**Kick-off memo: steel crawler track undercarriage, 3 t class**

Builders of small drill rigs and carriers keep asking us for a bare steel crawler track undercarriage. They have engines, pumps and valves, but no tracks. Each welds its own frame on top, to its own pattern, so we can't assume fixed mounting points. We expect to sell 100 a year.

**Load and size**
- Payload 3,000 kg; own mass at most 1,000 kg.
- At most 1,100 mm wide and 2,300 mm long.
- Mean ground pressure, loaded, at most 60 kPa.
- At least 180 mm of ground clearance between the tracks.
- A 50 mm stone passing under a track must not push the track into the frame.

**Driving**
- 2.5 km/h on the flat.
- Climb 30 degrees loaded, and turn on the spot on hard ground.
- If the oil supply fails, stay put on that slope.

**Given by the customer's machine**
- 60 L/min for each track at 14 MPa, and 19 MPa for short spells.
- A control supply of 35 to 50 bar.
- The customer makes all hose connections.

**Given by the spares trade**
- Track pitch 101.6 mm.
- Shoes that take bolt-on pads with two M12 bolts, 200 mm apart.

**Use**
- Mud, sand, water and loose stone, outdoors all year.
- A stone carried into the track must not break it.
- Slack must be taken up in the field, from outside, with hand tools.
- No daily lubrication.

**Cost**
Works cost at most 9,000 euros, hydraulic parts included. At this volume, tooling and jigs must be paid back over a few hundred machines, so weigh every special tool and every left-hand and right-hand pair.

Processes and suppliers are open. Please come back with a layout, the sums behind it, and a plain statement of what falls short.

---

**What four tonnes asks of two tracks**

I size for the limit: 3,000 kg of payload and 1,000 kg of own mass, or 39.2 kN.

- Slope: 39.2 x sin 30° = 19.6 kN, plus 3.4 kN of rolling drag at 10%, gives 23.0 kN for both tracks.
- Spot turn: with a friction of 0.6 and about 1.3 m on the ground (the flat run plus one shoe), 0.6 x 39.2 x 1.3 / 4 / 0.7 m of gauge = 10.9 kN a track. Drag brings it to 12.9 kN.
- Pressure: the flat run is 1,197 mm long. Shoes 300 wide give 39.2 / (2 x 0.3 x 1.197) = 55 kPa. Shoes 250 wide give 65 kPa, and a longer run to make up for it adds chain and frame.

With a gauge of 700, the machine is 1,000 wide.

**Two motors that won't fit end to end**

A slow orbital motor suits 14 MPa, but it is long. With its gearbox it reaches 417 mm inboard of the chain's middle plane.

| Choice | Taken | Alternative | Why it loses |
|---|---|---|---|
| Place of drives | Opposite ends | Both at the rear | 2 x 417 = 834 mm, against a gauge of 800 at the full width. Shoes 250 wide leave 16 mm, and a motor must come back 54 mm to free its shaft |
| Side units | One design, one turned half round | Mirrored pair | Second set of jigs and parts, against the cost aim |
| Reduction | One planetary stage | Motor straight on the sprocket | 890 N m / 0.186 m = 4.8 kN a track; the slope needs 11.5 |
| Idler support | Spring and grease cylinder | Rigid screw | A trapped stone has nothing to push back |
| Side frame | Laser-cut, folded, welded plate | Steel casting | Patterns and heavy machining for 200 frames a year |

**From oil to chain**

The sprocket has 23 teeth, and the chain uses every second one. The odd number shares the wear among all teeth. One turn moves 11.5 pitches, 1,168 mm, so the working radius is 186 mm.

Sun 22 and ring 68 give 3.09:1, with the planet carrier held still and the ring turning with the sprocket.

| | Needed, each track | Available |
|---|---|---|
| Slope | 11.5 kN | 890 x 3.09 x 0.91 = 2,500 N m, or 13.4 kN |
| Spot turn, hard ground | 12.9 kN | 13.4 kN; 18.3 kN at 19 MPa |
| Holding on 30° | 1,820 N m | 3,470 N m |

Five planets share the load: 890 / (5 x 0.0275) = 6.5 kN a mesh. The brake's eight wet discs have 16 faces: 13 kN x 16 x 0.12 x 0.045 m = 1,120 N m, times 3.09. Springs close it and 30 bar opens it, so lost oil means a held machine.

Two 32014 taper roller bearings carry the hub. The chain pulls 103 mm outboard of the spindle's root. At the hardest recoil that is 55 kN x 103 / 30,100 mm³ = 188 MPa before the notch, so the root gets a ground 1.5 mm radius. Its fatigue life there is still to be calculated.

**A chain that can swallow a stone**

The idler takes twice the chain's pull: 2 x 18.3 = 36.6 kN at the peak. The recoil spring must stay still under that and give way above it. At 685 N/mm, 55 mm of preload gives 38 kN, so little above it that each spring's load must be measured in the press. Another 25 mm of recoil gives 55 kN, where a stop takes over. The 28 mm wire then sees 710 MPa, or about 1,000 with the coil's curvature counted; the spring maker must confirm its life.

A 50 mm piston in a grease cylinder lies inside the spring and sets the slack. Its pressure reaches 38 kN / 1,963 mm² = 194 bar as the spring starts to give, and 280 bar on the stop. A grease gun reaches the valve through a 104 mm port in the outer wall.

The tensioner lies 28 mm above the idler's axis to clear the bottom rollers. Guide rails take the resulting moment.

**A frame that can be loaded anywhere**

Two plain 120 x 80 x 6 tubes join the sides. They have no mounting holes, as every customer welds differently. With half the payload at the middle of one tube, 14.7 kN x 700 / 4 / 67,700 mm³ = 38 MPa.

The side beam is 200 wide and 8 thick. Its legs are too deep to fold as one channel on an ordinary press brake, so two folded halves meet along the top.

Each tube pushes its end moment into a thin wall. Both bulkheads stand 381 mm from a unit's middle, so one backs each tube whichever way the unit is turned. The forward one closes round the spring.

The end plate needs an arch over the chain. Without it the links could rise only 23 mm; with it, 67. The master pin's long end stands only 8 mm out of the link, as it meets the arch's side sooner: after 66 mm with the chain centred, and 52 with the chain 2 mm inboard. With 10 mm standing out, the last figure would be 48, too little for a 50 mm stone.

**Wheels that keep their oil**

Each side has five bottom rollers, a carrier roller and an idler. All run in oil on two shouldered bronze bushes behind metal face seals, and one bush and seal size serves them all. If one rail carries a whole side at a single roller, a bush sees 19.6 kN / (35 x 28) = 20 MPa.

**Materials and processes**

| Pieces | Material | Process, and what it asks |
|---|---|---|
| Beams, plates, brackets, ribs | S355 | Laser, some folded; flat outlines, corners cut clear of bends |
| Spring bulkhead | S690QL | Laser; flat outline, low-hydrogen welds |
| Crossbeams, upper guide rails | S355 | Sawn stock |
| Shoes | Bolt steel 23MnB4 | Forged, with 5° draft; welded to the links |
| Links | 42CrMo4 | Forged, machined, rails hardened |
| Pins; bushings | 42CrMo4; 16MnCr5 | Turned, hardened, ground |
| Bottom roller halves | C45 | Forged, turned, welded in pairs |
| Carrier rollers, collars, cylinders | C45 | Turned |
| Sprocket, idler | 42CrMo4 | Sand-cast, milled, hardened |
| Hub, drive housing | Ductile iron | Sand-cast, turned |
| Planet gears, sun shaft | 16MnCr5 | Turned, hobbed, case hardened |
| Spindle, ring gear, carrier | 42CrMo4 | Turned; splines or teeth hobbed or broached |

Motors, bearings, seals, friction discs, disc springs, valves and fasteners are bought. The frame stays bare and oiled, because customers weld to it. There are no hoses or cables; the motor's ports face the crossbeams and are delivered plugged.

**Putting it together, and taking it apart**

1. Weld the drive bracket, then bore and face it. Weld it and the inner plates into each beam.
2. Join both sides with the crossbeams.
3. Fill the rollers on the bench, lift them into their saddles, shim and bolt them.
4. Preload the spring in a press and slide it in from the front with the idler.
5. Pass each drive through its plate from outside; add the sprocket.
6. Wrap the chain, drive in its master pin and pump in grease.

The master pin opens the track again. The motor comes off inboard with four bolts.

**Against the brief**

| Target | Verdict |
|---|---|
| 3,000 kg | Tubes 38 MPa at rest, against a yield of 355; twist on uneven ground to be worked out, shocks to be tested |
| Mass 1,000 kg | Estimates run from 770 to 885 kg; to be weighed |
| 1,100 x 2,300 mm | Met: 1,000 x about 2,070 |
| 60 kPa | Met: 55 |
| 180 mm clearance | Missed: 200 under the tubes, but at each drive a strip 54 wide beside the shoes hangs lower: the end plate at 108, the guard round the gearbox at 112 to 132. Even the bare gearbox hangs at 169, so 180 would take higher drives and a new chain path, which the model doesn't have. Can your customers work with 108 in those two strips? |
| 50 mm stone | Not shown: the links clear 67, and the master pin's end 52 with the chain 2 mm off centre, but under 50 beyond about 2.6 mm. The chain's greatest shift inboard must be worked out with the welding tolerance, and the arch widened if it is more |
| 2.5 km/h | Met: it needs 110 motor rpm, and 60 L/min gives 120 before leakage, which is small at the 2 MPa that rolling drag asks |
| 30°, spot turn | Slope met on pull: 13.4 kN against 11.5. Spot turn met at 19 MPa: 18.3 against 12.9; at 14 MPa its 4% hangs on the assumed friction. Grip to be tested |
| Holding without oil | Met by calculation: 3,470 N m against 1,820 |
| Oil supply | Met: rated pull at 14 MPa; brake opens from 30 bar, with at least 35 supplied |
| Pitch, pads | Met: 101.6; two 13 mm holes 200 apart |
| Stone in the track | 25 mm of recoil; the largest stone that this lets through must be worked out, then tested |
| Slack from outside | Met, with a grease gun |
| No daily lubrication | Wheels sealed; chain pins greased only at assembly, so wear to be tested |
| Mud, sand, water, all year | Not shown: wheels and hubs have metal face seals, to be tested in slurry; customers must paint the bare frame after welding |
| 9,000 euros | Not costed, so open until quotes are in. Identical side units, cut plate and shared wheel bearings serve it; the forging dies for shoes, rollers and both hands of link must still be weighed against 100 machines a year |

The weakest spot is the lower edge of the spring bulkhead. I estimate 345 MPa there in a spot turn under 38 kN; at the full 39.2 kN that is 345 x 39.2 / 38 = 356 MPa on hard ground, and S355, with its yield of 355, would have no margin left. To keep the rollers and spring where they are, this bulkhead is cut from S690QL. A spot turn that takes all the pull of 19 MPa brings 356 x (18.3 - 2.0) / 10.9 = 532, which against 690 is a factor of 1.3. The plate costs more and its welds gain no fatigue strength, so it and the S355 walls beside it still need strain gauges on the first machine, in such a turn, and a fatigue sum for the welds before release. In deep soil, a spot turn also needs the 19 MPa.

design.py (build123d, millimetres) builds the pieces and their assembly, and ends with product, the parts list, where each made piece names the folder of its shop programs. Its other words: bodies: what moves as one, the first standing still; joins: how the copies of a body hold; rolls: how it runs on the floor; order: each copy with the way it comes from, and how far; show: about six seconds of the product at work; along: threaded on before the wire is fixed; carries: the load of its use; yearly: how many are made in a year; spec: the ratings, loads, sizes and flows of such a product; tools: tool points with their payload; tolerances: datums, sizes and fits that matter, by piece. Part 1 of 3:

FILE: design.py
"""Steel crawler track undercarriage, 3 t class: two identical side units, one turned half round in plan, on two crossbeams.

A side unit is laid out with x outward from the chain's middle plane, y from the idler to the sprocket, and z up.
Turned pieces are half sections of (radius, z) or (radius, z, chamfer) corners.
"""
from functools import cache
from math import acos, atan2, cos, degrees, dist, hypot, pi, radians, sin, sqrt, tan

from build123d import *


# ---- Layout
GAUGE = 700
AXLE_Z = 268
SPROCKET_Y, IDLER_Y = 800, -796.5
ROLLER_YS = (-520, -327, -64, 199, 462)
CARRIER_Y, CARRIER_Z = 22, 420
RUN_YS = (575, -622)  # where the bottom run leaves the floor
SEAT_ANGLES = (-13, -12)  # right, left: the bushing nearest to the sprocket's tip, above the horizontal
PITCHES = {6: 1, 8: 1.25, 10: 1.5, 12: 1.75, 14: 2}  # ISO 261 coarse threads
CLEAR = {6: 6.6, 8: 9, 10: 11, 12: 13.5, 14: 15.5}  # ISO 273 clearance holes
PLUG = (10, 1, 8)  # DIN 906 M10 x 1: diameter, pitch, length

# ---- Track: x along the chain from the bushing to the pin, y away from the wheels
PITCH, SECTIONS = 101.6, 43
RAIL, FOOT = 30, 34  # from the pin line to the rail and to the shoe
LINK_GAP, LINK_T, LINK_PLAY = 36, 10, 1
LINK_END, LINK_STEP, LINK_HEEL, LINK_SWING = 24, 29, 22, 7
LINK_WINDOW, LINK_WINDOW_Y = (30, 30, 8), 6
LINK_X = LINK_GAP / 2 + LINK_T + LINK_PLAY / 2
FORGE_DRAFT, LINK_STOCK = 5, 2
PIN_D, BUSH_D, PIN_PRESS, BUSH_PRESS, PIN_PLAY = 20, 32, 0.06, 0.08, 0.2
PIN_L, BUSH_L = 80, 57.4
SHOE_W, SHOE_T, GROUSER_H = 300, 6, 15
GROUSER_X, GROUSER_ROOT, GROUSER_TIP = 33, 11, 6
SHOE_TAIL = [(-42.5, SHOE_T), (-43, 2.5), (-38, 0)]
SHOE_LIP = [(44, 0), (60, -5.5), (62, -1.5), (46, SHOE_T)]
PAD_HOLE, PAD_SPAN, MUD_SLOT = 13, 200, (36, 19)
NOTCH_W, NOTCH_X = 28, 45
BEND_RANGE = (-40, 10)  # a free hinge: round the wheels, and backward


def pipe(bore, outside, z0, z1, edge=0):
    """The half section of a plain ring."""
    return [(bore / 2, z0, edge), (outside / 2, z0, edge), (outside / 2, z1, edge), (bore / 2, z1, edge)]


def both_ends(half):
    """A half section that is symmetric about z = 0, from its upper corners (outside first)."""
    return [(r, -z, *c) for r, z, *c in reversed(half)] + half


TRACK_PIN = both_ends([((PIN_D + PIN_PRESS) / 2, PIN_L / 2, 1), (0, PIN_L / 2)])
TRACK_BUSHING = pipe(PIN_D + PIN_PLAY, BUSH_D + BUSH_PRESS, -BUSH_L / 2, BUSH_L / 2, 0.8)
CHAIN_HALF = LINK_X + LINK_PLAY / 2 + LINK_T
MASTER_D, KEEPER_Z, KEEPER_D, KEEPER_L = 20.04, 41.5, 4, 28
MASTER_PIN = [(0, -42), (12, -42, 0.5), (12, -CHAIN_HALF), (MASTER_D / 2, -CHAIN_HALF), (MASTER_D / 2, 47, 1), (1.15, 47), (0, 45)]
PIN_Z = GROUSER_H + SHOE_T + FOOT

# ---- Sprocket: every second tooth takes a bushing
TEETH = 23
PITCH_R = PITCH / 2 / sin(2 * pi / TEETH)
TIP_R, SEAT_R, SEAT_ARC = 199, 16.3, 62
TOOTH_W, TIP_W, WEB_W, RIM_R, WEB_R = 26, 18, 16, 158, 148

# ---- Frame
BEAM_W, BEAM_T, BEAM_R = 200, 8, 18
BEAM_TOP, BEAM_BOTTOM = 385, 113
BEAM_FRONT, BEAM_BACK = -808, 550
BEAM_NOSE = (150, 38)  # the slant of the lower edge at the idler
INSIDE = BEAM_W / 2 - BEAM_T
IDLER_SLOT = (230, 96, 40)
CARRIER_WINDOW = (190, 124)
PORT_Y, PORT_Z, PORT_D, RIM_D, RIM_T = -142, 262, 104, 126, 5
END_T, SHROUD_X = 12, -204
END_X, END_BOTTOM, END_CORNER = BEAM_W / 2 + 7, BEAM_BOTTOM - 5, 10
CHAIN_ARCH = (100, 88, 45)
TAB, TAB_SPAN, TAB_PLAY = (40, 10), 100, 0.3  # the drive plate stands in two slots of the end plate
HOSE_SLOT, HOSE_SLOT_AT = (175, 56), (-153, 252)
PLATE_X, PLATE_T = -70, 20
FLANGE_SEAT = (127.5, 1)  # radius, depth: faced with the pilot bore, after welding
SHROUD_R, SHROUD_T = 136.5, 8
SHROUD_W = PLATE_X - SHROUD_X
ROOF_RUN, ROOF_DROP = SPROCKET_Y - BEAM_BACK - END_T, AXLE_Z + SHROUD_R - BEAM_TOP
ROOF_SLOPE = atan2(ROOF_DROP, ROOF_RUN)
ROOF_L = (ROOF_RUN - SHROUD_T * sin(ROOF_SLOPE)) / cos(ROOF_SLOPE)
END_RIB_L, END_RIB_CUT, END_RIB_Z = 80, 10, AXLE_Z - ROOF_DROP  # backs the end plate at the drive plate's mid-height
REACTION_Y, REACTION_T, REACTION_PLAY = -211, 15, 1
BULKHEAD_BOTTOM, BULKHEAD_WINDOW = 200, (110, 100, 30)
SPRING_WEB_T, SPRING_WEB_BOTTOM, SPRING_WEB_CUT, SPRING_ROOM = 12, 210, 36, 4  # the spring bulkhead closes between the spring and the second roller
RAIL_SLOT, RAIL_SLOT_LEAD = (29, 13), 1  # depth and width: the spring bulkhead stands on the lower rails, which run through it
# Rails and ribs stiffen the idler's fork: 10 kN across the idler gives 265 MPa
GUIDE = (20, 12, 300)  # the upper rail, a flat bar
LOWER_RAIL = [(25, BEAM_FRONT), (34, -620), (34, -450), (12, REACTION_Y)]  # width at y
RIB_T, RIB_R, RIB_TIP = 12, 76, 25
SADDLE, SADDLE_T, SADDLE_DROP, SADDLE_PLAY, SADDLE_LEAD = (64, 54), 8, 18, 0.5, 4  # the frame's weight stands on the rollers' collars
BRACKET_X, BRACKET_T, BRACKET_W, BRACKET_H, BRACKET_CUT = 73, 15, 76, 60, 18
CROSS_YS, CROSS_Z, CROSS = (-347, 385), 260, (80, 120, 6, 12)
CROSS_L = GAUGE - BEAM_W
# The two bulkheads stand equally far from a unit's middle, so that one backs each crossbeam end whichever way the unit is turned
BULKHEAD_Y = -CROSS_YS[0] + CROSS[0] / 2 - CROSS[2]  # in line with the first crossbeam's front wall, and amid the second
VENT_Y, VENT_Z, VENT_D = 366, 211, 10  # vents and drains the crossbeams
GUSSET, GUSSET_TOE, GUSSET_T, GUSSET_ZS = 105, 10, 12, (282, 262)

# ---- Wheel bearings: rollers and idlers run in oil, on two shouldered bronze bushes behind metal face seals
# A whole side's 19 kN on one rail, or the idler's 38 kN, presses a bush with 20 MPa. Side thrust goes by its shoulder and its end to the collar.
JOURNAL_D, COLLAR_BORE, COLLAR_PRESS = 34.88, 30, 0.05
WHEEL_BORE, WHEEL_PRESS, WHEEL_SEAT, END_PLAY = 40, 0.06, 28, 0.2
WHEEL_BUSH_BORE, WHEEL_BUSH_D, OIL_GROOVE = 35, 44, (3, 0.8)  # pressed in, the bore closes to leave 0.07 of play
POCKET_R, POCKET_Z, SEAL_GAP, OIL_R = 31, 11, 1.5, 29  # z from the plane in which the slide rings meet
ROLLER_SEAL_Z, IDLER_SEAL_Z, COLLAR_D = 51.5, 45, 70
COLLAR_BACK = BRACKET_X - ROLLER_SEAL_Z
OIL_TAP, OIL_CROSS, OIL_END = (*PLUG[:2], 10), 5, -3  # SAE 30 through the shaft: 40 mL a roller and 25 an idler, which leaves a quarter of air
OIL_WAY = OIL_TAP[0] - OIL_TAP[1]
WHEEL_BUSH = [(WHEEL_BUSH_BORE / 2, -POCKET_Z - WHEEL_SEAT, 0.4), ((WHEEL_BORE + WHEEL_PRESS) / 2, -POCKET_Z - WHEEL_SEAT, 0.6), ((WHEEL_BORE + WHEEL_PRESS) / 2, -POCKET_Z),
              (WHEEL_BUSH_D / 2, -POCKET_Z), (WHEEL_BUSH_D / 2, POCKET_Z - END_PLAY, 0.3), (WHEEL_BUSH_BORE / 2, POCKET_Z - END_PLAY, 0.4)]
WHEEL_SLIDE_RING = [(23, 0), (29.5, 0), (29.5, 3), (25.5, 3), (25.5, 9.5), (23, 9.5)]
WHEEL_RUBBER = pipe(50.2, 2 * POCKET_R + 0.8, 3, POCKET_Z, 0.8)  # drawn free: its seat squeezes it by 13%
COLLAR_CUP = [(COLLAR_BORE / 2, POCKET_Z, 0.5), (POCKET_R, POCKET_Z), (POCKET_R, SEAL_GAP, 0.8), (COLLAR_D / 2, SEAL_GAP, 0.5)]
SEAL_COLLAR = [*COLLAR_CUP, (COLLAR_D / 2, COLLAR_BACK, 4), (COLLAR_BORE / 2, COLLAR_BACK, 0.5)]


def wheel_bore(seal_z):
    """Seal pocket, bush seat and oil chamber of one end of a wheel, from the hub's face inward."""
    floor = seal_z - POCKET_Z
    return [(POCKET_R, seal_z - SEAL_GAP, 0.8), (POCKET_R, floor), (WHEEL_BORE / 2, floor, 0.4), (WHEEL_BORE / 2, floor - WHEEL_SEAT), (OIL_R, floor - WHEEL_SEAT)]


def wheel_shaft(seal_z, end):
    shoulder, seat = seal_z + POCKET_Z, (COLLAR_BORE + COLLAR_PRESS) / 2
    return both_ends([(JOURNAL_D / 2, shoulder, 0.4), (seat, shoulder), (seat, end, 1), (0, end)])


# ---- Rollers
ROLLER_R, CARRIER_R = 65, 40
ROLLER_Z, ROLLER_HUB = PIN_Z + RAIL + ROLLER_R, ROLLER_SEAL_Z - SEAL_GAP
ROLLER_SHELL = [(OIL_R, 0), (38, 0, 4), (38, 11), (ROLLER_R, 17), (ROLLER_R, 41), (76, 44), (76, ROLLER_HUB, 1)]
ROLLER_HOLLOW = [(66, ROLLER_HUB), (56, 40), (54, 23, 2), (38, 23, 2), (35.5, ROLLER_HUB)]
CARRIER_ROLLER = both_ends([(CARRIER_R, 42), (50, 46), (50, 56, 1), (39, 56), (37, ROLLER_HUB), *wheel_bore(ROLLER_SEAL_Z)])
SHIM = (26, 37, 1)  # DIN 988; 0 to 2 thick, as the welded walls stand
COLLAR_TAIL, COLLAR_FLATS, COLLAR_END = 44, (38, 9), INSIDE - SHIM[2] - ROLLER_SEAL_Z  # the flats keep the shaft from turning in its saddles
ROLLER_COLLAR = [*COLLAR_CUP, (COLLAR_D / 2, POCKET_Z + 4), (COLLAR_TAIL / 2, POCKET_Z + 9), (COLLAR_TAIL / 2, COLLAR_END, 1), (COLLAR_BORE / 2, COLLAR_END, 0.5)]
ROLLER_SHAFT, CARRIER_SHAFT = (wheel_shaft(ROLLER_SEAL_Z, ROLLER_SEAL_Z + back - 0.5) for back in (COLLAR_END, COLLAR_BACK))  # the bolts clamp the collars
LOCK_WASHER_T = 3.4
SHAFT_TAP, PLUG_SUNK = (14, 30), 37  # the oil plug lies under the outer bolt

# ---- Idler and yoke
IDLER_R, RIDGE_R, RIDGE_HALF, IDLER_HALF, IDLER_HUB = 151, 162, 16, 38, IDLER_SEAL_Z - SEAL_GAP
RIDGE_LEAD = 3
IDLER_RIDGE = [(RIDGE_R, RIDGE_HALF - RIDGE_LEAD), (RIDGE_R - RIDGE_LEAD, RIDGE_HALF)]  # it clears the bushings while the treads roll on the rails
IDLER_DISH, IDLER_HUB_R = [(142, IDLER_HALF), (139, 11), (133, 5), (45, 5), (39, 11)], 37
IDLER = both_ends([*IDLER_RIDGE, (IDLER_R, RIDGE_HALF), (IDLER_R, IDLER_HALF), *IDLER_DISH, (IDLER_HUB_R, IDLER_HUB), *wheel_bore(IDLER_SEAL_Z)])
IDLER_HOLES = (88, 4, 44)  # radius, count, diameter
BLOCK_X, BLOCK_T, BLOCK_H, BLOCK_NOSE, BLOCK_L, BLOCK_CUT, BLOCK_BORE = IDLER_SEAL_Z + COLLAR_BACK, 25, 70, 35, 170, 15, COLLAR_BORE
BLOCK_WINDOW, BLOCK_WINDOW_AT, GUIDE_PLAY = (100, 35), 82, 0.5
GUIDE_Z = BLOCK_H / 2 + GUIDE_PLAY
IDLER_SHAFT = wheel_shaft(IDLER_SEAL_Z, 90)
YOKE_W, YOKE_T, YOKE_SCREW_Z, YOKE_TAP, YOKE_PILOT = 182, 25, 19, (12, 24), 25
YOKE_Y, YOKE_CROWN = IDLER_Y + BLOCK_L, [(64, BLOCK_H / 2), (30, 80)]

# ---- Tensioner: z runs back from the face of the reaction plate
ADJUST, RECOIL, TENSION_RISE = 50, 25, 28  # its axis lies above the idler's, so that the spring clears the rollers by 12
# The idler takes twice the chain's pull: 27 kN rated, 36 at the peak. 685 N/mm gives 38 kN of preload, and 55 kN and 710 MPa on the stop.
SPRING_WIRE, SPRING_D, SPRING_COILS, SPRING_FREE, SPRING_L = 28, 140, 6.5, 370, 315
SEAT_D, SEAT_PILOT, SEAT_T, SEAT_HUB, SEAT_SPIGOT = 136, 82, 7, -36, 14
# Flats key the rear seat to the reaction plate and the tie rod to the seat. The rod floats up and down, so the guide rails take the offset's moment.
SPIGOT_D, SPIGOT_FLATS, SEAT_SLOT, TIE_D, TIE_FLATS = 60, 48, (24.5, 40, 9), 28, 24
SPRING_Z = -SEAT_T - SPRING_L
BARREL_R, BARREL_BORE, BARREL_MOUTH, BARREL_FLOOR, BARREL_END, NECK_R = 33, 50.3, SPRING_Z - 12, -199, SEAT_HUB - RECOIL, 22
COLLAR_R, COLLAR_Z = 37.5, BARREL_MOUTH + 6
# The grease stands at 190 bar under the preload and 280 on the stop. Grooves in the barrel: radius, start, width
WIPER_GROOVE, CUP_GROOVE = (29, BARREL_MOUTH + 2, 5), (29, BARREL_MOUTH + 23, 10.5)
STRIP_GROOVES = [(26.5, BARREL_MOUTH + z, 10.2) for z in (10, 44)]
BACK_UP_T = 1.5
U_CUP = [(25, 0), (29, 0), (29.4, 8), (28, 8), (27, 4), (26, 8), (24.6, 8)]  # drawn free
STUD, NUT_THREAD, VALVE_TAP, TAIL_END = (24, 2, 30), (24, 2, 24), (12, 1.5, 14), 47  # threads: diameter, pitch, length
STUD_Z, STUD_CORE, GREASE_WAY, TIE_SHOULDER, NUT_WASHER = BARREL_END - 22, (STUD[0] - STUD[1]) / 2, VALVE_TAP[0] - VALVE_TAP[1], 10, (25, 44, 4)
STUD_GLAND = (15.55, STUD_Z + 4, 2.5)
LOCK_SCREW, LOCK_DOG, LOCK_DIMPLE, LOCK_Z = (8, 10), (5.5, 2), 5.6, BARREL_END - 8  # ISO 4028: its dog stands in a dimple of the tightened tie rod


def bore_groove(bore, r, z, width):
    """The corners of a groove in a bore, downward."""
    return [(bore / 2, z + width), (r, z + width), (r, z), (bore / 2, z)]


BARREL_GROOVES = [bore_groove(BARREL_BORE, *sizes) for sizes in (STRIP_GROOVES[1], CUP_GROOVE, STRIP_GROOVES[0], WIPER_GROOVE)]
CYLINDER = [(BARREL_BORE / 2, BARREL_MOUTH, 0.5), (COLLAR_R, BARREL_MOUTH, 0.5), (COLLAR_R, COLLAR_Z), (BARREL_R, COLLAR_Z), (BARREL_R, BARREL_FLOOR + 12),
            (NECK_R, BARREL_FLOOR + 22), (NECK_R, BARREL_END, 1), (TIE_D / 2, BARREL_END, 0.5), *bore_groove(TIE_D, *STUD_GLAND), (TIE_D / 2, STUD_Z),
            (STUD_CORE, STUD_Z), (STUD_CORE, BARREL_FLOOR), (BARREL_BORE / 2, BARREL_FLOOR), *(corner for corners in BARREL_GROOVES for corner in corners)]
TIE_R = TIE_D / 2 - 0.04
STUD_RELIEF = [(STUD[0] / 2, STUD_Z - 4), (10.5, STUD_Z - 4), (10.5, STUD_Z), (STUD[0] / 2, STUD_Z)]
TIE_ROD = [(GREASE_WAY / 2, STUD_Z - STUD[2]), (STUD[0] / 2, STUD_Z - STUD[2], 1.5), *STUD_RELIEF[:3], (TIE_R, STUD_Z, 0.6), (TIE_R, TIE_SHOULDER, 1),
           (NUT_THREAD[0] / 2, TIE_SHOULDER), (NUT_THREAD[0] / 2, TAIL_END, 1.5), (GREASE_WAY / 2, TAIL_END)]
ELBOW_W, ELBOW_Z, ELBOW_X = 19, 22, 22
ROD_Z, ROD_END, ROD_R = YOKE_Y + YOKE_T - REACTION_Y, BARREL_FLOOR - ADJUST, 24.97


def groove(r, z, depth=2.4, width=4.15):
    """The corners of a groove for a 3 mm O-ring, centred at z."""
    return [(r, z - width / 2), (r - depth, z - width / 2), (r - depth, z + width / 2), (r, z + width / 2)]


PISTON = [(0, ROD_Z - 4), (12.45, ROD_Z - 4, 0.5), (12.45, ROD_Z), (ROD_R, ROD_Z, 0.5), (ROD_R, ROD_END - 4), (ROD_R - 1.5, ROD_END), (0, ROD_END)]
REAR_SEAT = [(0, SEAT_HUB), (26, SEAT_HUB), (SEAT_PILOT / 2, -SEAT_T - 12), (SEAT_PILOT / 2, -SEAT_T), (SEAT_D / 2, -SEAT_T, 0.5), (SEAT_D / 2, 0, 0.5),
             (SPIGOT_D / 2, 0), (SPIGOT_D / 2, SEAT_SPIGOT, 2), (0, SEAT_SPIGOT)]
FRONT_SEAT = [(COLLAR_R + 0.3, BARREL_MOUTH), (SEAT_D / 2, BARREL_MOUTH, 1), (SEAT_D / 2, SPRING_Z, 0.5), (SEAT_PILOT / 2, SPRING_Z), (SEAT_PILOT / 2, SPRING_Z + 15, 2),
              (BARREL_R + 0.1, SPRING_Z + 15, 0.5), (BARREL_R + 0.1, COLLAR_Z, 0.6), (COLLAR_R + 0.3, COLLAR_Z)]

# ---- Travel drive: z runs outward from the chain's middle plane
# Gears and splines: module, teeth, pressure angle, shift, root radius, tip radius, backlash. Inner teeth are given by their hollow.
SUN = (2.5, 22, 25, 0, 24.375, 30, 0.12)
PLANET = (2.5, 23, 25, 0, 25.625, 31.25, 0.12)
RING = (2.5, 68, 25, 0, 82.6, 88.1, -0.12)
MOTOR_SPLINE = (25.4 / 12, 17, 30, 0, 16.5, 18.8, 0.08)  # the orbital motor's 1 1/2 inch shaft: ANSI B92.1, 17 teeth, pitch 12/24, flat root, side fit
SLEEVE_SPLINE = (*MOTOR_SPLINE[:4], 16.95, 19.2, -0.08)
SUN_SPLINE = (2, 17, 25, 0.8, 16.1, MOTOR_SPLINE[5], 0.55)  # the same teeth from the nearest hob, cut on each flank, within 0.03 of the standard's
BRAKE_SPLINE = (2, 28, 20, 0, 25.5, 30, 0.1)
DISC_SPLINE = (2, 28, 20, 0, 26.6, 30.4, -0.1)
NOSE_SPLINE = (1.5, 44, 20, 0, 31.125, 34.5, 0.04)  # hardened, 25 engaged: 45 MPa at the peak torque
CARRIER_SPLINE = (*NOSE_SPLINE[:4], 31.7, 34.75, -0.04)
PLANETS, PLANET_R = 5, SUN[0] * (SUN[1] + PLANET[1]) / 2  # the sun floats, and each mesh passes 6.5 kN at the rated torque
RATIO = RING[1] / SUN[1]  # the sun's flanks see 1040 MPa at the rated torque, and 1380 with uneven sharing and shocks; they bear 1500
MOTOR_Z, ADAPTER_Z, SPINDLE_Z, HOUSING_Z, FLANGE_Z = -197, -185, -170, -106, PLATE_X + PLATE_T - FLANGE_SEAT[1]
FLANGE_TOP, HUB_BACK, RING_Z, LID_Z, LID_TOP = -35, -33, -11, 39, 50
CONE_Z, TAPER_W, SPLIT_Z, NOSE_Z, NOSE_END = -103, 25, -48, -36.4, -11.5
ROOT_FILLET = 1.5  # ground at the spindle's root: the most that the corner of a 32014 cone clears
# Two half rings, ground to set the hub's bearings. The carrier's skirt keeps them in their groove, and their ears stand in its slot.
SPLIT_BORE, SPLIT_D, SPLIT_GAP, SPLIT_PLAY, SKIRT_R, SKIRT_SLOT = 62.2, 80, 2, 0.3, 47, 14
CARRIER_D = 160
PILOT_D, RING_D, MOTOR_PILOT = 200, 224, 100
FACE_SEAL_Z, FACE_SEAL_W, FACE_SEAL_R, HUB_NECK, HUB_LIP, CUP_SEAT = -56, 15, 88, 68, 93, 54.97
BRAKE_FLOOR, BRAKE_PLATE_T, DISC_T, DISCS = -118, 1.2, 1.6, 8
BRAKE_FACE = BRAKE_FLOOR - (DISCS + 1) * BRAKE_PLATE_T - DISCS * DISC_T
# Two disc springs in series. The piston's rim stops on the adapter with them at two thirds of their cone and 15 kN, which 30 bar overcomes.
DISC_SPRING_Z, DISC_SPRING_H, DISC_GUIDE_R, BRAKE_LIFT = -177, 5.8, 63, 1.6
DISC_SPRING = [(32, DISC_SPRING_H - 3.5), (61.5, 0), (62.5, 0), (62.5, 3.5), (33, DISC_SPRING_H), (32, DISC_SPRING_H)]
BRAKE_BACK, BRAKE_RIM, BRAKE_SEALS, BRAKE_PORT_Z = DISC_SPRING_Z + 2 * DISC_SPRING_H, SPINDLE_Z + BRAKE_LIFT, (-162.3, -149.5), -156.7
BRAKE_STEP, BRAKE_NOSE = -155, -145.5  # the nose passes inside the dowels, and leaves 2 mm for wear
BRAKE_WALL_R, BRAKE_LEDGE = 56, -143.5  # the dowels lie half sunk in this wall, which bears them all along the pack
BRAKE_PLATE_D, BRAKE_PLATE_BORE, BRAKE_NOTCH = 2 * BRAKE_WALL_R - 1, 76, 8.4
SPOT_FACE_D, SPOT_FACE_R = 16, 98  # the brake's port: ISO 9974-1 M10 x 1
# Hole circles: radius, count, first angle
FRAME_SCREWS, SPROCKET_SCREWS, LID_SCREWS = (114, 12, 15), (124, 12, 0), (100, 12, 15)
SPINDLE_SCREWS, MOTOR_BOLTS, BRAKE_DOWELS, LID_PLUGS = (87, 8, 22.5), (50 * sqrt(2), 4, 45), (BRAKE_WALL_R, 6, 0), (79, 2, 90)
PLANET_PINS, RING_PINS, SPINDLE_PINS = (PLANET_R, PLANETS, 0), (103, 4, 0), (87, 4, 45)
POST_SCREWS, POST_PINS = ((73, PLANETS, 180 / PLANETS + aside) for aside in (-4.5, 4.5))
SHEAR_PIN_D, SHEAR_PIN_L, SHEAR_PIN_DEPTH = 8, 28, 14  # ISO 8752: they carry the torque across the screwed joints
SPINDLE_TAP, POST_TAP, MOTOR_TAP, DOWEL_HOLE, DOWEL_DEPTH = (10, 25), (6, 15), (12, 17), 7.98, 9.5
DRIVE_HOUSING = [(73, HOUSING_Z + 1.5, 0.3), (77, HOUSING_Z + 1.5), (77, HOUSING_Z), (99, HOUSING_Z, 1), (99, PLATE_X - 3), (99.96, PLATE_X - 1), (99.96, FLANGE_Z),
                 (126, FLANGE_Z, 1), (126, FLANGE_TOP, 1), (HUB_LIP + 1.5, FLANGE_TOP, 1), (HUB_LIP + 1.5, FACE_SEAL_Z - 1), (FACE_SEAL_R, FACE_SEAL_Z - 1, 1),
                 (FACE_SEAL_R, FACE_SEAL_Z - FACE_SEAL_W), (73, FACE_SEAL_Z - FACE_SEAL_W)]
SPLIT_GROOVE = [(35, SPLIT_Z - 1.6), (34.4, SPLIT_Z - 1), (31, SPLIT_Z - 1), (31, NOSE_Z), (NOSE_SPLINE[5], NOSE_Z)]
BRAKE_CHAMBER = [(20, -116.5), (32, -116.5), (32, BRAKE_FLOOR), (BRAKE_WALL_R, BRAKE_FLOOR), (BRAKE_WALL_R, BRAKE_LEDGE, 0.5)]
SPINDLE_ROOT = (35, CONE_Z)
SPINDLE = [*BRAKE_CHAMBER, (61, BRAKE_LEDGE), (61, BRAKE_STEP, 1), (73, BRAKE_STEP), (73, SPINDLE_Z + 1.5, 1), (79.5, SPINDLE_Z + 1.5),
           (79.5, SPINDLE_Z), (94.97, SPINDLE_Z, 0.5), (94.97, SPINDLE_Z + 4), (99, SPINDLE_Z + 4, 0.5), (99, HOUSING_Z, 1), (72.97, HOUSING_Z), (72.97, CONE_Z, 0.3),
           SPINDLE_ROOT, *SPLIT_GROOVE, (NOSE_SPLINE[5], NOSE_END, 0.8), (20, NOSE_END, 0.5)]
SEAL_POCKET = [(HUB_NECK, FACE_SEAL_Z + FACE_SEAL_W), (FACE_SEAL_R, FACE_SEAL_Z + FACE_SEAL_W), (FACE_SEAL_R, FACE_SEAL_Z + 1, 1)]
HUB = [(51, CONE_Z + TAPER_W), (CUP_SEAT, CONE_Z + TAPER_W), (CUP_SEAT, -100, 1), (HUB_NECK, -100, 1), *SEAL_POCKET, (HUB_LIP, FACE_SEAL_Z + 1, 0.5),
       (HUB_LIP, HUB_BACK), (135, HUB_BACK, 1), (135, -WEB_W / 2, 1), (RING_D / 2, -WEB_W / 2, 0.5), (RING_D / 2, RING_Z), (CARRIER_D / 2 + 2, RING_Z, 0.5),
       (CARRIER_D / 2 + 2, -27.5), (CUP_SEAT, -27.5, 1), (CUP_SEAT, SPLIT_Z - TAPER_W), (51, SPLIT_Z - TAPER_W)]
SLIDE_RING = [(73, 0), (86, 0, 0.5), (86, 4), (79, 4), (79, 13, 0.5), (73, 13)]
SEAL_RUBBER = pipe(156.4, 2 * FACE_SEAL_R + 1.6, 4, FACE_SEAL_W, 1.5)  # drawn free: its seat squeezes it by 15%
RING_GEAR = [(RING[4], RING_Z + 1.5), (94, RING_Z + 1.5), (94, RING_Z), (111.96, RING_Z, 0.5), (111.96, LID_Z, 1), (94, LID_Z, 0.4), (94, LID_Z - 5), (RING[4], LID_Z - 5)]
LID_FLOOR, BUTTON_R, BUTTON_Z, BUTTON_T = LID_Z + 2.5, 22, LID_Z + 5.5, 3.6  # the button is faced to leave the carrier 0.4 of end play
BUTTON = [(0, BUTTON_Z - BUTTON_T), (BUTTON_R + 0.04, BUTTON_Z - BUTTON_T), (BUTTON_R + 0.04, BUTTON_Z, 0.5), (0, BUTTON_Z)]
LID = [(0, BUTTON_Z), (BUTTON_R, BUTTON_Z), (BUTTON_R, LID_FLOOR), (88, LID_FLOOR), (88, LID_Z - 3.5), (93.96, LID_Z - 3.5, 0.3), (93.96, LID_Z),
       (111.5, LID_Z, 0.5), (111.5, LID_TOP, 1), (0, LID_TOP)]
MOTOR_ADAPTER = [(MOTOR_PILOT / 2, MOTOR_Z, 1), (90, MOTOR_Z), (90, ADAPTER_Z), (99, ADAPTER_Z, 1), (99, SPINDLE_Z + 3, 0.5), (95, SPINDLE_Z + 3, 0.5),
                 (95, SPINDLE_Z), (DISC_GUIDE_R, SPINDLE_Z, 0.3), (DISC_GUIDE_R, DISC_SPRING_Z), (MOTOR_PILOT / 2, DISC_SPRING_Z, 0.5)]
BRAKE_PISTON = [(BRAKE_PLATE_BORE / 2, BRAKE_BACK), (DISC_GUIDE_R, BRAKE_BACK), (DISC_GUIDE_R, BRAKE_RIM, 0.3), (72.95, BRAKE_RIM, 0.5), *groove(72.95, BRAKE_SEALS[0], 2.45),
                (72.95, BRAKE_STEP - 2.5, 0.8), (60.95, BRAKE_STEP - 2.5), *groove(60.95, BRAKE_SEALS[1], 2.45), (60.95, BRAKE_NOSE, 0.6), (51, BRAKE_NOSE),
                (51, BRAKE_FACE, 0.5), (BRAKE_PLATE_BORE / 2, BRAKE_FACE, 0.5)]
SLEEVE_Z, SLEEVE_END, MOTOR_SHAFT_END = -168, -117, -143
SLEEVE = pipe(2 * SLEEVE_SPLINE[4], 2 * BRAKE_SPLINE[5], SLEEVE_Z, SLEEVE_END, 0.6)
# The planets' pins are held at both ends: in the carrier, and in the thrust plate, which is screwed and pinned to five posts between the planets
CHEEK_Z, POST_Z, POST_END, POST_R, POST_FILLET, PLANET_ROOM, PLANET_MOUTH, THRUST_T, THRUST_D = -25.5, -10, 32.5, 60, 1, 32.5, 56, 8, 162
RACE_D, RACE_PRESS, RACE_SEAT, KNOCK_OUT = 30, 0.04, 13, 12
RACE_Z, RACE_END = POST_Z - RACE_SEAT, POST_END + THRUST_T - 0.5
PLANET_PIN = [(0, RACE_Z), (RACE_D / 2, RACE_Z, 0.8), (RACE_D / 2, RACE_END, 0.8), (0, RACE_END)]
SUN_Z, SUN_END, SUN_NECK = -10.5, 32, 16
SUN_WAIST = [(SUN_SPLINE[5], SLEEVE_END), (SUN_NECK, SLEEVE_END), (SUN_NECK, SUN_Z - 8), (SUN_SPLINE[5], SUN_Z)]
SUN_SHAFT = [(0, MOTOR_SHAFT_END + 3), (1.75, MOTOR_SHAFT_END), (SUN_SPLINE[5], MOTOR_SHAFT_END, 0.8), *SUN_WAIST, (SUN[5], SUN_Z), (SUN[5], SUN_END, 0.5), (0, SUN_END)]
PLANET_Z, PLANET_W, PLANET_BORE, CAGE_W = POST_Z + 1.25, 40, 35, 20
PLANET_GEAR = pipe(PLANET_BORE, 2 * PLANET[5], 0, PLANET_W, 0.5)
PLANET_CARRIER = [(CARRIER_SPLINE[4], NOSE_Z, 0.5), (SPLIT_D / 2 + SPLIT_PLAY, NOSE_Z), (SPLIT_D / 2 + SPLIT_PLAY, SPLIT_Z + 1, 1), (SKIRT_R, SPLIT_Z + 1, 0.5),
                  (SKIRT_R, CHEEK_Z), (CARRIER_D / 2, CHEEK_Z, 0.5), (CARRIER_D / 2, POST_END), (POST_R, POST_END), (POST_R, POST_Z), (CARRIER_SPLINE[4], POST_Z)]
MOTOR_W, MOTOR_CORNER, MOTOR_SLICES, VALVE_PLATE_L, VALVE_BLOCK_L = 130, 16, (35, 65, 20), 16, 68
MOTOR_PORTS = [(20.96, 1.814, 22, -42), (20.96, 1.814, -22, -42), (13.16, 1.337, 0, -20)]  # G1/2, G1/2, G1/4: diameter, pitch, y, z
PORT_FACE, PORT_PAD = -80, (100, 56, 6)


# ---- Sketches and cutters that several pieces share
def polar(r, angle):
    return r * cos(radians(angle)), r * sin(radians(angle))


def circle_of(holes):
    r, count, first = holes
    return [polar(r, first + 360 * k / count) for k in range(count)]


def chamfered(profile):
    """The corners of a half section, with its chamfers worked in."""
    points = []
    for k, (r, z, *edge) in enumerate(profile):
        if not any(edge):
            points.append((r, z))
            continue
        for other in (profile[k - 1], profile[(k + 1) % len(profile)]):
            share = edge[0] / dist((r, z), other[:2])
            points.append((r + (other[0] - r) * share, z + (other[1] - z) * share))
    return points


def outline(points, plane=Plane.XY):
    with BuildSketch(plane) as sketch:
        with BuildLine():
            Polyline(points, close=True)
        make_face()
    return sketch.sketch


def half_section(profile):
    return outline(chamfered(profile), Plane.XZ)


def tooth_angle(gear, r):
    """Half the angle that an involute tooth covers at radius r."""
    module, teeth, pressure, shift, _, _, backlash = gear
    alpha, pitch_r = radians(pressure), module * teeth / 2
    roll = acos(min(1, pitch_r * cos(alpha) / r))
    return degrees((module * (pi / 2 + 2 * shift * tan(alpha)) - backlash) / (2 * pitch_r) + tan(alpha) - alpha - tan(roll) + roll)


def gear_outline(gear, z):
    """Involute teeth, one of them on +x."""
    module, teeth, pressure, _, root, tip, _ = gear
    start = max(root, module * teeth / 2 * cos(radians(pressure)))
    radii = (start, 0.6 * start + 0.4 * tip, tip)
    foot, gap = tooth_angle(gear, start), 180 / teeth
    flanks = {way: [polar(r, way * tooth_angle(gear, r)) for r in radii] for way in (-1, 1)}
    with BuildLine() as tooth:
        for way, flank in flanks.items():
            ThreePointArc(flank)
            if start > root:
                Line(polar(root, way * foot), flank[0])
        ThreePointArc(flanks[-1][2], (tip, 0), flanks[1][2])
        ThreePointArc(polar(root, foot), polar(root, gap), polar(root, 2 * gap - foot))
    return Pos(0, 0, z) * Face(Wire([edge.rotate(Axis.Z, 2 * gap * k) for k in range(teeth) for edge in tooth.edges()]))


def tooth_gaps(gear, z):
    """What the hob takes from a blank."""
    with BuildSketch(Plane.XY.offset(z)) as sketch:
        Circle(gear[5] + 1)
        add(gear_outline((*gear[:5], gear[5] + 0.2, gear[6]), 0), mode=Mode.SUBTRACT)
    return sketch.sketch


def broach_outline(gear, z):
    """What the broach takes from a bore."""
    return gear_outline((*gear[:4], gear[4] - 0.2, *gear[5:]), z)


def tap_drill(d, depth):
    """Diameter and depth of the drilled hole under a blind thread."""
    return {8: 6.8, 12: 10.2}.get(d, d - PITCHES[d]), depth + 3 * PITCHES[d]


def tapped_hole(d, depth):
    """A blind tapped hole, down from z = 0."""
    core, deep = tap_drill(d, depth)
    with BuildPart() as hole:
        revolve(half_section([(0, 0), (d / 2, 0), (d / 2, -depth), (core / 2, -depth), (core / 2, -deep), (0, -deep - core / 2 * tan(radians(20)))]), Axis.Z)
    return hole.part


def beyond_flats(flats, z):
    """What lies outside two flats that face +x and -x."""
    with BuildSketch(Plane.XY.offset(z)) as sketch:
        with GridLocations(2 * flats, 0, 2, 1):
            Rectangle(flats, 2 * flats)
    return sketch.sketch


def turned(profile):
    with BuildPart() as piece:
        revolve(half_section(profile), Axis.Z)
    return piece.part


# ---- Track
def shoe_section():
    grousers = [(x + way * w / 2, SHOE_T + h) for x in (GROUSER_X, -GROUSER_X)
                for way, w, h in ((1, GROUSER_ROOT, 0), (1, GROUSER_TIP, GROUSER_H), (-1, GROUSER_TIP, GROUSER_H), (-1, GROUSER_ROOT, 0))]
    with BuildSketch(Plane.XZ) as sketch:
        add(outline(SHOE_TAIL + SHOE_LIP + grousers))
        fillet([v for v in sketch.vertices() if v.Y > SHOE_T - 0.1 and abs(v.X) < GROUSER_X + GROUSER_TIP], 2)
    return sketch.sketch


def make_shoe():
    lean = tan(radians(FORGE_DRAFT))
    with BuildPart() as shoe:
        extrude(shoe_section(), SHOE_W / 2 + 5, both=True)
        ends = [(way * (SHOE_W / 2 - z * lean), z) for way, z in ((-1, -10), (1, -10), (1, 30), (-1, 30))]
        extrude(outline(ends, Plane.YZ), PITCH, both=True, mode=Mode.INTERSECT)
        with BuildSketch():
            SlotOverall(*MUD_SLOT)
            with GridLocations(0, PAD_SPAN, 1, 2):
                Circle(PAD_HOLE / 2)
        extrude(amount=SHOE_T + 1, taper=-FORGE_DRAFT, mode=Mode.SUBTRACT)
        with BuildSketch(Plane.XY.offset(SHOE_T + 1)):
            with Locations((NOTCH_X + 15, LINK_X), (NOTCH_X + 15, -LINK_X)):
                RectangleRounded(30, NOTCH_W, 4)
        extrude(amount=14, dir=(0, 0, -1), taper=FORGE_DRAFT, mode=Mode.SUBTRACT)
    return shoe.part


def link_cheek(way):
    """One cheek of a link at the parting: round at its own end, square where the next link comes."""
    eye, rail, foot = way * PITCH / 2, -RAIL - LINK_STOCK, FOOT + LINK_STOCK
    nose, step = eye + way * LINK_END, way * (LINK_STEP - PITCH / 2)
    with BuildSketch() as cheek:
        with BuildLine():
            Polyline((eye, LINK_END), (eye - way * 10, LINK_END), (eye - way * LINK_HEEL, foot), (step, foot), (step, 0), (step + way * LINK_SWING, rail), (eye, rail))
            RadiusArc((eye, rail), (nose, rail + LINK_END), -way * LINK_END)
            Line((nose, rail + LINK_END), (nose, 0))
            RadiusArc((nose, 0), (eye, LINK_END), -way * LINK_END)
        make_face()
    return cheek.sketch


def link_forging(hand):
    """An offset link as forged: the bushing's cheek lies on one side of the parting, the pin's on the other."""
    with BuildPart() as link:
        extrude(link_cheek(1) & link_cheek(-1), LINK_PLAY / 2, both=True)
        for way in (1, -1):
            extrude(Pos(0, 0, way * LINK_PLAY / 2) * link_cheek(way), LINK_T, dir=(0, 0, way), taper=FORGE_DRAFT)
        for way in (1, -1):
            with BuildSketch(Plane((0, LINK_WINDOW_Y, way * LINK_PLAY / 2), x_dir=(1, 0, 0), z_dir=(0, 0, way))) as window:
                RectangleRounded(*LINK_WINDOW)
            extrude(window.sketch, LINK_T + 1, taper=-7, mode=Mode.SUBTRACT)
            extrude(amount=-LINK_PLAY, mode=Mode.SUBTRACT)
        if hand < 0:
            mirror(about=Plane.XY, mode=Mode.REPLACE)
    return link.part


def make_link(hand):
    with BuildPart() as link:
        add(link_forging(hand))
        with Locations((0, (FOOT - RAIL) / 2)):
            Box(2 * PITCH, FOOT + RAIL, 4 * LINK_T, mode=Mode.INTERSECT)
        for x, d in ((-PITCH / 2, BUSH_D), (PITCH / 2, PIN_D)):
            with Locations((x, 0)):
                Hole(d / 2)
    return link.part


def make_right_link():
    return make_link(1)


def make_left_link():
    return make_link(-1)


def make_track_pin():
    return turned(TRACK_PIN)


def make_master_pin():
    with BuildPart() as pin:
        revolve(half_section(MASTER_PIN), Axis.Z)
        with Locations(Pos(0, 0, KEEPER_Z) * Rot(0, 90, 0)):
            Hole(KEEPER_D / 2)
    return pin.part


def make_track_bushing():
    return turned(TRACK_BUSHING)


def sprocket_gap(k, draft):
    """Tip, flank, seat, flank and tip of one gap, set back by draft."""
    seat = SEAT_R + draft
    foot = (PITCH_R - seat * cos(radians(SEAT_ARC)), seat * sin(radians(SEAT_ARC)))
    way = polar(1, 90 - SEAT_ARC)
    along = foot[0] * way[0] + foot[1] * way[1]
    run = sqrt(along ** 2 + (TIP_R - draft) ** 2 - hypot(*foot) ** 2) - along
    tip = (foot[0] + run * way[0], foot[1] + run * way[1])
    points = [(tip[0], -tip[1]), (foot[0], -foot[1]), (PITCH_R - seat, 0), foot, tip]
    return [polar(hypot(x, y), degrees(atan2(y, x)) + 360 * k / TEETH) for x, y in points]


def sprocket_outline(draft=0):
    with BuildSketch() as sketch:
        with BuildLine():
            for k in range(TEETH):
                gap = sprocket_gap(k, draft)
                Line(gap[:2])
                ThreePointArc(gap[1:4])
                Polyline(*gap[3:], sprocket_gap(k + 1, draft)[0])
        make_face()
    return sketch.sketch


SPROCKET = both_ends([(TIP_R + 1, TIP_W / 2), (PITCH_R - 6, TOOTH_W / 2), (RIM_R, TOOTH_W / 2), (WEB_R, WEB_W / 2 + 2), (WEB_R, WEB_W / 2), (RING_D / 2 + 0.05, WEB_W / 2)])


def make_sprocket():
    with BuildPart() as sprocket:
        extrude(sprocket_outline(), TOOTH_W, both=True)
        revolve(half_section(SPROCKET), Axis.Z, mode=Mode.INTERSECT)
        with Locations(circle_of(SPROCKET_SCREWS)):
            Hole(CLEAR[12] / 2)
    return sprocket.part


# ---- Frame
def beam_wall_holes(way):
    """y, z and diameter of the holes in the outer (1) or inner (-1) wall."""
    rollers = [(y, ROLLER_Z, CLEAR[14]) for y in ROLLER_YS]
    return rollers + ([(PORT_Y, PORT_Z, PORT_D)] if way > 0 else [(y, VENT_Z, VENT_D) for y in (VENT_Y, -VENT_Y)])


def beam_top_openings():
    with BuildSketch() as openings:
        with Locations((0, BEAM_FRONT)):
            RectangleRounded(IDLER_SLOT[1], 2 * IDLER_SLOT[0], IDLER_SLOT[2])
        with Locations((0, CARRIER_Y)):
            SlotOverall(*CARRIER_WINDOW, rotation=90)
    return openings.sketch


def make_beam_half(way):
    # the channel is too deep for the brake's ram, so two folded halves are welded along the top
    with BuildPart() as beam:
        with BuildSketch(Plane.XZ.offset(-BEAM_BACK)):
            with Locations((0, BEAM_TOP / 2)):
                RectangleRounded(BEAM_W, BEAM_TOP, BEAM_R + BEAM_T)
                RectangleRounded(2 * INSIDE, BEAM_TOP - 2 * BEAM_T, BEAM_R, mode=Mode.SUBTRACT)
            with Locations((way * BEAM_W / 2, BEAM_BOTTOM)):
                Rectangle(BEAM_W, BEAM_TOP, align=(Align.CENTER, Align.MIN), mode=Mode.INTERSECT)
        extrude(amount=BEAM_BACK - BEAM_FRONT)
        nose = [(BEAM_FRONT, BEAM_BOTTOM), (BEAM_FRONT + BEAM_NOSE[0], BEAM_BOTTOM), (BEAM_FRONT, BEAM_BOTTOM + BEAM_NOSE[1])]
        extrude(outline(nose, Plane.YZ), BEAM_W, both=True, mode=Mode.SUBTRACT)
        with BuildSketch(Plane.YZ):
            for y, z, d in beam_wall_holes(way):
                with Locations((y, z)):
                    Circle(d / 2)
        extrude(amount=BEAM_W, both=True, mode=Mode.SUBTRACT)
        extrude(Pos(0, 0, BEAM_TOP) * beam_top_openings(), -BEAM_T, mode=Mode.SUBTRACT)
    return beam.part


def make_outer_beam_half():
    return make_beam_half(1)


def make_inner_beam_half():
    return make_beam_half(-1)


def web_outline(bottom=BULKHEAD_BOTTOM, cut=BEAM_R):
    """A plate across the inside of the beam, about the wheels' centre line; its upper corners clear the bends."""
    with BuildSketch() as web:
        with Locations((0, bottom - AXLE_Z)):
            Rectangle(2 * INSIDE, BEAM_TOP - BEAM_T - bottom, align=(Align.CENTER, Align.MIN))
        chamfer(web.vertices().group_by(Axis.Y)[-1], cut)
    return web.sketch


def make_reaction_plate():
    with BuildPart() as plate:
        extrude(web_outline(), REACTION_T)
        with BuildSketch():
            with Locations((0, TENSION_RISE)):
                Circle((SPIGOT_D + REACTION_PLAY) / 2)
                Rectangle(SPIGOT_FLATS + REACTION_PLAY, 2 * SPIGOT_D, mode=Mode.INTERSECT)
        extrude(amount=REACTION_T, mode=Mode.SUBTRACT)
    return plate.part


def make_bulkhead():
    with BuildPart() as plate:
        with BuildSketch():
            web = add(web_outline())
            with Locations(web.bounding_box().center()):
                RectangleRounded(*BULKHEAD_WINDOW, mode=Mode.SUBTRACT)
        extrude(amount=BEAM_T)
    return plate.part


def make_spring_bulkhead():
    """A closed frame round the recoil spring, which leads a crossbeam's end moment into both walls and the top of the beam."""
    with BuildPart() as plate:
        with BuildSketch() as sketch:
            add(web_outline(SPRING_WEB_BOTTOM, SPRING_WEB_CUT))
            with Locations((0, -GUIDE_Z - RAIL_SLOT[1] / 2)), GridLocations(2 * INSIDE, 0, 2, 1):
                Rectangle(2 * RAIL_SLOT[0], RAIL_SLOT[1], mode=Mode.SUBTRACT)
            for side in (0, -1):
                chamfer(sketch.vertices().group_by(Axis.X)[side].sort_by(Axis.Y)[1:3], RAIL_SLOT_LEAD)
            with Locations((0, TENSION_RISE)):
                Circle(SPRING_D / 2 + SPRING_ROOM, mode=Mode.SUBTRACT)
        extrude(amount=SPRING_WEB_T)
    return plate.part


def make_end_plate():
    foot, crown, height = CHAIN_ARCH
    with BuildPart() as plate:
        with BuildSketch() as sketch:
            arch = [(-foot / 2, END_BOTTOM), (-crown / 2, END_BOTTOM + height), (crown / 2, END_BOTTOM + height), (foot / 2, END_BOTTOM)]
            add(outline([(SHROUD_X, END_BOTTOM), *arch, (END_X, END_BOTTOM), (END_X, BEAM_TOP), (SHROUD_X, BEAM_TOP)]))
            fillet([v for v in sketch.vertices() if v.X > SHROUD_X + 1 and v.Y < AXLE_Z], END_CORNER)
            with Locations(HOSE_SLOT_AT):
                SlotOverall(*HOSE_SLOT, rotation=90, mode=Mode.SUBTRACT)
            with Locations((PLATE_X + PLATE_T / 2, AXLE_Z - ROOF_DROP)), GridLocations(0, TAB_SPAN, 1, 2):
                Rectangle(PLATE_T + 2 * TAB_PLAY, TAB[0] + 2 * TAB_PLAY, mode=Mode.SUBTRACT)
        extrude(amount=END_T)
    return plate.part

def make_end_plate_rib():
    """Leads the chain's pull from the drive plate into both walls of the beam; its rear corners clear the welds."""
    with BuildPart() as rib:
        with BuildSketch() as sketch:
            Rectangle(2 * INSIDE, END_RIB_L, align=(Align.CENTER, Align.MAX))
            chamfer(sketch.vertices().group_by(Axis.Y)[-1], END_RIB_CUT)
        extrude(amount=BEAM_T)
    return rib.part


def drive_plate_outline():
    with BuildSketch() as sketch:
        with BuildLine():
            Polyline((0, SHROUD_R), (-ROOF_RUN, SHROUD_R - ROOF_DROP), (-ROOF_RUN, -SHROUD_R - ROOF_DROP), (0, -SHROUD_R))
            ThreePointArc((0, -SHROUD_R), (SHROUD_R, 0), (0, SHROUD_R))
        make_face()
        with Locations((-ROOF_RUN, -ROOF_DROP)), GridLocations(0, TAB_SPAN, 1, 2):
            Rectangle(2 * TAB[1], TAB[0])
    return sketch.sketch


def make_drive_plate():
    with BuildPart() as plate:
        extrude(drive_plate_outline(), PLATE_T, dir=(0, 0, 1))
        with Locations((0, 0, PLATE_T)):
            Hole(*FLANGE_SEAT)
        with Locations((0, 0, PLATE_T - FLANGE_SEAT[1])):
            CounterSinkHole(PILOT_D / 2, PILOT_D / 2 + 1, counter_sink_angle=90)
        with Locations(circle_of(FRAME_SCREWS)):
            Hole(CLEAR[12] / 2)
    return plate.part


def make_shroud():
    with BuildPart() as shroud:
        with BuildSketch():
            Circle(SHROUD_R)
            Circle(SHROUD_R - SHROUD_T, mode=Mode.SUBTRACT)
            Rectangle(2 * SHROUD_R, 3 * SHROUD_R, align=(Align.MIN, Align.CENTER), mode=Mode.INTERSECT)
        extrude(amount=SHROUD_W)
    return shroud.part


def make_shroud_plate():
    with BuildPart() as plate:
        with BuildSketch():
            Rectangle(SHROUD_W, ROOF_L, align=Align.MIN)
        extrude(amount=SHROUD_T)
    return plate.part


def make_port_rim():
    with BuildPart() as rim:
        with BuildSketch():
            Circle(RIM_D / 2)
            Circle(PORT_D / 2, mode=Mode.SUBTRACT)
        extrude(amount=RIM_T)
    return rim.part


def make_carrier_bracket():
    with BuildPart() as bracket:
        with BuildSketch() as sketch:
            Rectangle(BRACKET_W, BRACKET_H, align=(Align.CENTER, Align.MIN))
            chamfer(sketch.vertices().group_by(Axis.Y)[-1], BRACKET_CUT)
            with Locations((0, CARRIER_Z - BEAM_TOP)):
                Circle(CLEAR[14] / 2, mode=Mode.SUBTRACT)
        extrude(amount=BRACKET_T)
    return bracket.part


def make_guide_rail():
    with BuildPart() as rail:
        with BuildSketch():
            Rectangle(*GUIDE[:2])
        extrude(amount=GUIDE[2])
    return rail.part


def make_lower_rail():
    with BuildPart() as rail:
        extrude(outline([(0, BEAM_FRONT), *LOWER_RAIL, (0, REACTION_Y)]), GUIDE[1], dir=(0, 0, 1))
    return rail.part


def make_fork_rib():
    """Half a portal round the recoil spring, from the lower rail to the beam's top; drawn about the wheels' centre line."""
    foot, top = INSIDE - LOWER_RAIL[1][0], BEAM_TOP - BEAM_T - AXLE_Z
    with BuildPart() as rib:
        with BuildSketch():
            add(outline([(foot, -GUIDE_Z), (INSIDE, -GUIDE_Z), (INSIDE, top - BEAM_R), (INSIDE - BEAM_R, top), (RIB_TIP, top), (RIB_TIP, TENSION_RISE), (foot, TENSION_RISE)]))
            with Locations((0, TENSION_RISE)):
                Circle(RIB_R, mode=Mode.SUBTRACT)
        extrude(amount=RIB_T)
    return rib.part


def make_roller_saddle():
    half, crown = COLLAR_FLATS[0] / 2 + SADDLE_PLAY, COLLAR_TAIL / 2
    shoulder = sqrt((crown + SADDLE_PLAY) ** 2 - half ** 2) - SADDLE_PLAY
    with BuildPart() as saddle:
        with BuildSketch() as sketch:
            with Locations((0, -SADDLE_DROP)):
                Rectangle(*SADDLE, align=(Align.CENTER, Align.MIN))
            chamfer(sketch.vertices().group_by(Axis.Y)[-1], SADDLE[0] / 4)
            with BuildLine():
                Polyline((-half, shoulder), (-half, -SADDLE_DROP), (half, -SADDLE_DROP), (half, shoulder))
                ThreePointArc((half, shoulder), (0, crown), (-half, shoulder))
            make_face(mode=Mode.SUBTRACT)
            chamfer(sketch.vertices().group_by(Axis.Y)[0].sort_by(Axis.X)[1:3], SADDLE_LEAD)
        extrude(amount=SADDLE_T)
    return saddle.part


def make_crossbeam():
    w, h, wall, r = CROSS
    with BuildPart() as tube:
        with BuildSketch(Plane.YZ):
            RectangleRounded(w, h, r)
            RectangleRounded(w - 2 * wall, h - 2 * wall, r - wall, mode=Mode.SUBTRACT)
        extrude(amount=CROSS_L / 2, both=True)
    return tube.part


def make_gusset():
    with BuildPart() as gusset:
        corners = [(GUSSET_TOE, 0), (GUSSET, 0), (GUSSET, GUSSET_TOE), (GUSSET_TOE, GUSSET), (0, GUSSET), (0, GUSSET_TOE)]
        extrude(outline(corners), GUSSET_T, dir=(0, 0, 1))
    return gusset.part


# ---- Rollers
def make_roller_half():
    return turned(ROLLER_SHELL + ROLLER_HOLLOW + wheel_bore(ROLLER_SEAL_Z))


def make_carrier_roller():
    return turned(CARRIER_ROLLER)


def oil_way(mouth):
    """From a plug's thread at that height along the shaft, and out into the wheel's oil chamber."""
    with BuildPart() as way:
        revolve(half_section([(0, OIL_END), (OIL_WAY / 2, OIL_END), (OIL_WAY / 2, mouth - OIL_TAP[2]), (OIL_TAP[0] / 2, mouth - OIL_TAP[2]),
                              (OIL_TAP[0] / 2, mouth + 1), (0, mouth + 1)]), Axis.Z)
        with BuildSketch(Plane.YZ):
            Circle(OIL_CROSS / 2)
        extrude(amount=OIL_R)
    return way.part


def make_tapped_shaft(profile):
    end = profile[-1][1]
    with BuildPart() as shaft:
        revolve(half_section(profile), Axis.Z)
        with Locations(Pos(0, 0, end), Pos(0, 0, -end) * Rot(180, 0, 0)):
            add(tapped_hole(*SHAFT_TAP), mode=Mode.SUBTRACT)
        add(oil_way(end - PLUG_SUNK), mode=Mode.SUBTRACT)
    return shaft.part


def make_roller_shaft():
    return make_tapped_shaft(ROLLER_SHAFT)


def make_carrier_shaft():
    return make_tapped_shaft(CARRIER_SHAFT)


def make_wheel_bush():
    with BuildPart() as bush:
        revolve(half_section(WHEEL_BUSH), Axis.Z)
        with BuildSketch():
            Rectangle(WHEEL_BUSH_BORE / 2 + OIL_GROOVE[1], OIL_GROOVE[0], align=(Align.MIN, Align.CENTER))
        extrude(amount=POCKET_Z + WHEEL_SEAT, both=True, mode=Mode.SUBTRACT)
    return bush.part


def make_seal_collar():
    return turned(SEAL_COLLAR)


def make_roller_collar():
    with BuildPart() as collar:
        revolve(half_section(ROLLER_COLLAR), Axis.Z)
        extrude(beyond_flats(COLLAR_FLATS[0], COLLAR_END), -COLLAR_FLATS[1], mode=Mode.SUBTRACT)
    return collar.part


# ---- Idler and tensioner
def idler_holes():
    r, count, d = IDLER_HOLES
    with BuildPart() as holes:
        with PolarLocations(r, count):
            add(turned([(0, -6), (d / 2 + 1, -6), (d / 2, 0), (d / 2 + 1, 6), (0, 6)]))
    return holes.part


def make_idler():
    with BuildPart() as idler:
        revolve(half_section(IDLER), Axis.Z)
        add(idler_holes(), mode=Mode.SUBTRACT)
    return idler.part


def make_idler_shaft():
    with BuildPart() as shaft:
        revolve(half_section(IDLER_SHAFT), Axis.Z)
        add(oil_way(IDLER_SHAFT[-1][1]), mode=Mode.SUBTRACT)
    return shaft.part


def make_slide_block():
    with BuildPart() as block:
        with BuildSketch() as sketch:
            with Locations((-BLOCK_NOSE, 0)):
                Rectangle(BLOCK_NOSE + BLOCK_L, BLOCK_H, align=(Align.MIN, Align.CENTER))
            chamfer(sketch.vertices().group_by(Axis.X)[0], BLOCK_CUT)
            with Locations((BLOCK_WINDOW_AT, 0)):
                SlotOverall(*BLOCK_WINDOW, mode=Mode.SUBTRACT)
        extrude(amount=BLOCK_T)
        with Locations((0, 0, BLOCK_T)):
            CounterSinkHole(BLOCK_BORE / 2, BLOCK_BORE / 2 + 1, counter_sink_angle=90)
        with Locations(Plane.YZ.offset(BLOCK_L)):
            with Locations((YOKE_SCREW_Z, BLOCK_T / 2), (-YOKE_SCREW_Z, BLOCK_T / 2)):
                add(tapped_hole(*YOKE_TAP), mode=Mode.SUBTRACT)
    return block.part


YOKE_HOLES = [(x * (BLOCK_X + BLOCK_T / 2), y * YOKE_SCREW_Z) for x in (1, -1) for y in (1, -1)] + [(0, TENSION_RISE)]


def make_yoke_plate():
    with BuildPart() as plate:
        with BuildSketch():
            Rectangle(YOKE_W, BLOCK_H)
            add(outline(YOKE_CROWN + [(-x, y) for x, y in reversed(YOKE_CROWN)]))
        extrude(amount=YOKE_T)
        with Locations(YOKE_HOLES[:-1]):
            Hole(CLEAR[12] / 2)
        with Locations(Pos(0, TENSION_RISE, 0) * Rot(180, 0, 0)):
            CounterSinkHole(CLEAR[12] / 2, 27 / 2, counter_sink_angle=90)
        with Locations((0, TENSION_RISE, YOKE_T)):
            Hole(YOKE_PILOT / 2, 5)
    return plate.part


def make_grease_cylinder():
    with BuildPart() as cylinder:
        revolve(half_section(CYLINDER), Axis.Z)
        with Locations((0, 0, STUD_Z)):
            Hole(STUD[0] / 2, STUD[2] + 4)
        with BuildSketch(Plane.YZ):
            with Locations((0, LOCK_Z)):
                Circle(LOCK_SCREW[0] / 2)
        extrude(amount=NECK_R, mode=Mode.SUBTRACT)
    return cylinder.part


def make_tie_rod():
    with BuildPart() as rod:
        revolve(half_section(TIE_ROD), Axis.Z)
        with Locations((0, 0, TAIL_END)):
            Hole(VALVE_TAP[0] / 2, VALVE_TAP[2])
        extrude(beyond_flats(TIE_FLATS, BARREL_END), TIE_SHOULDER - BARREL_END, mode=Mode.SUBTRACT)
        with Locations(Pos(TIE_D / 2, 0, LOCK_Z) * Rot(0, 90, 0)):
            Hole(LOCK_DIMPLE / 2, LOCK_DOG[1])
    return rod.part


def make_grease_piston():
    with BuildPart() as piston:
        revolve(half_section(PISTON), Axis.Z)
        with Locations(Pos(0, 0, PISTON[0][1]) * Rot(180, 0, 0)):
            add(tapped_hole(*YOKE_TAP), mode=Mode.SUBTRACT)
    return piston.part


def make_front_spring_seat():
    return turned(FRONT_SEAT)


def make_rear_spring_seat():
    with BuildPart() as seat:
        revolve(half_section(REAR_SEAT), Axis.Z)
        extrude(beyond_flats(SPIGOT_FLATS, 0), SEAT_SPIGOT, mode=Mode.SUBTRACT)
        with BuildSketch(Plane.XY.offset(SEAT_HUB)):
            RectangleRounded(*SEAT_SLOT)
        extrude(amount=SEAT_SPIGOT - SEAT_HUB, mode=Mode.SUBTRACT)
    return seat.part


def make_recoil_spring():
    return turned(pipe(SPRING_D - 2 * SPRING_WIRE, SPRING_D, 0, SPRING_L))
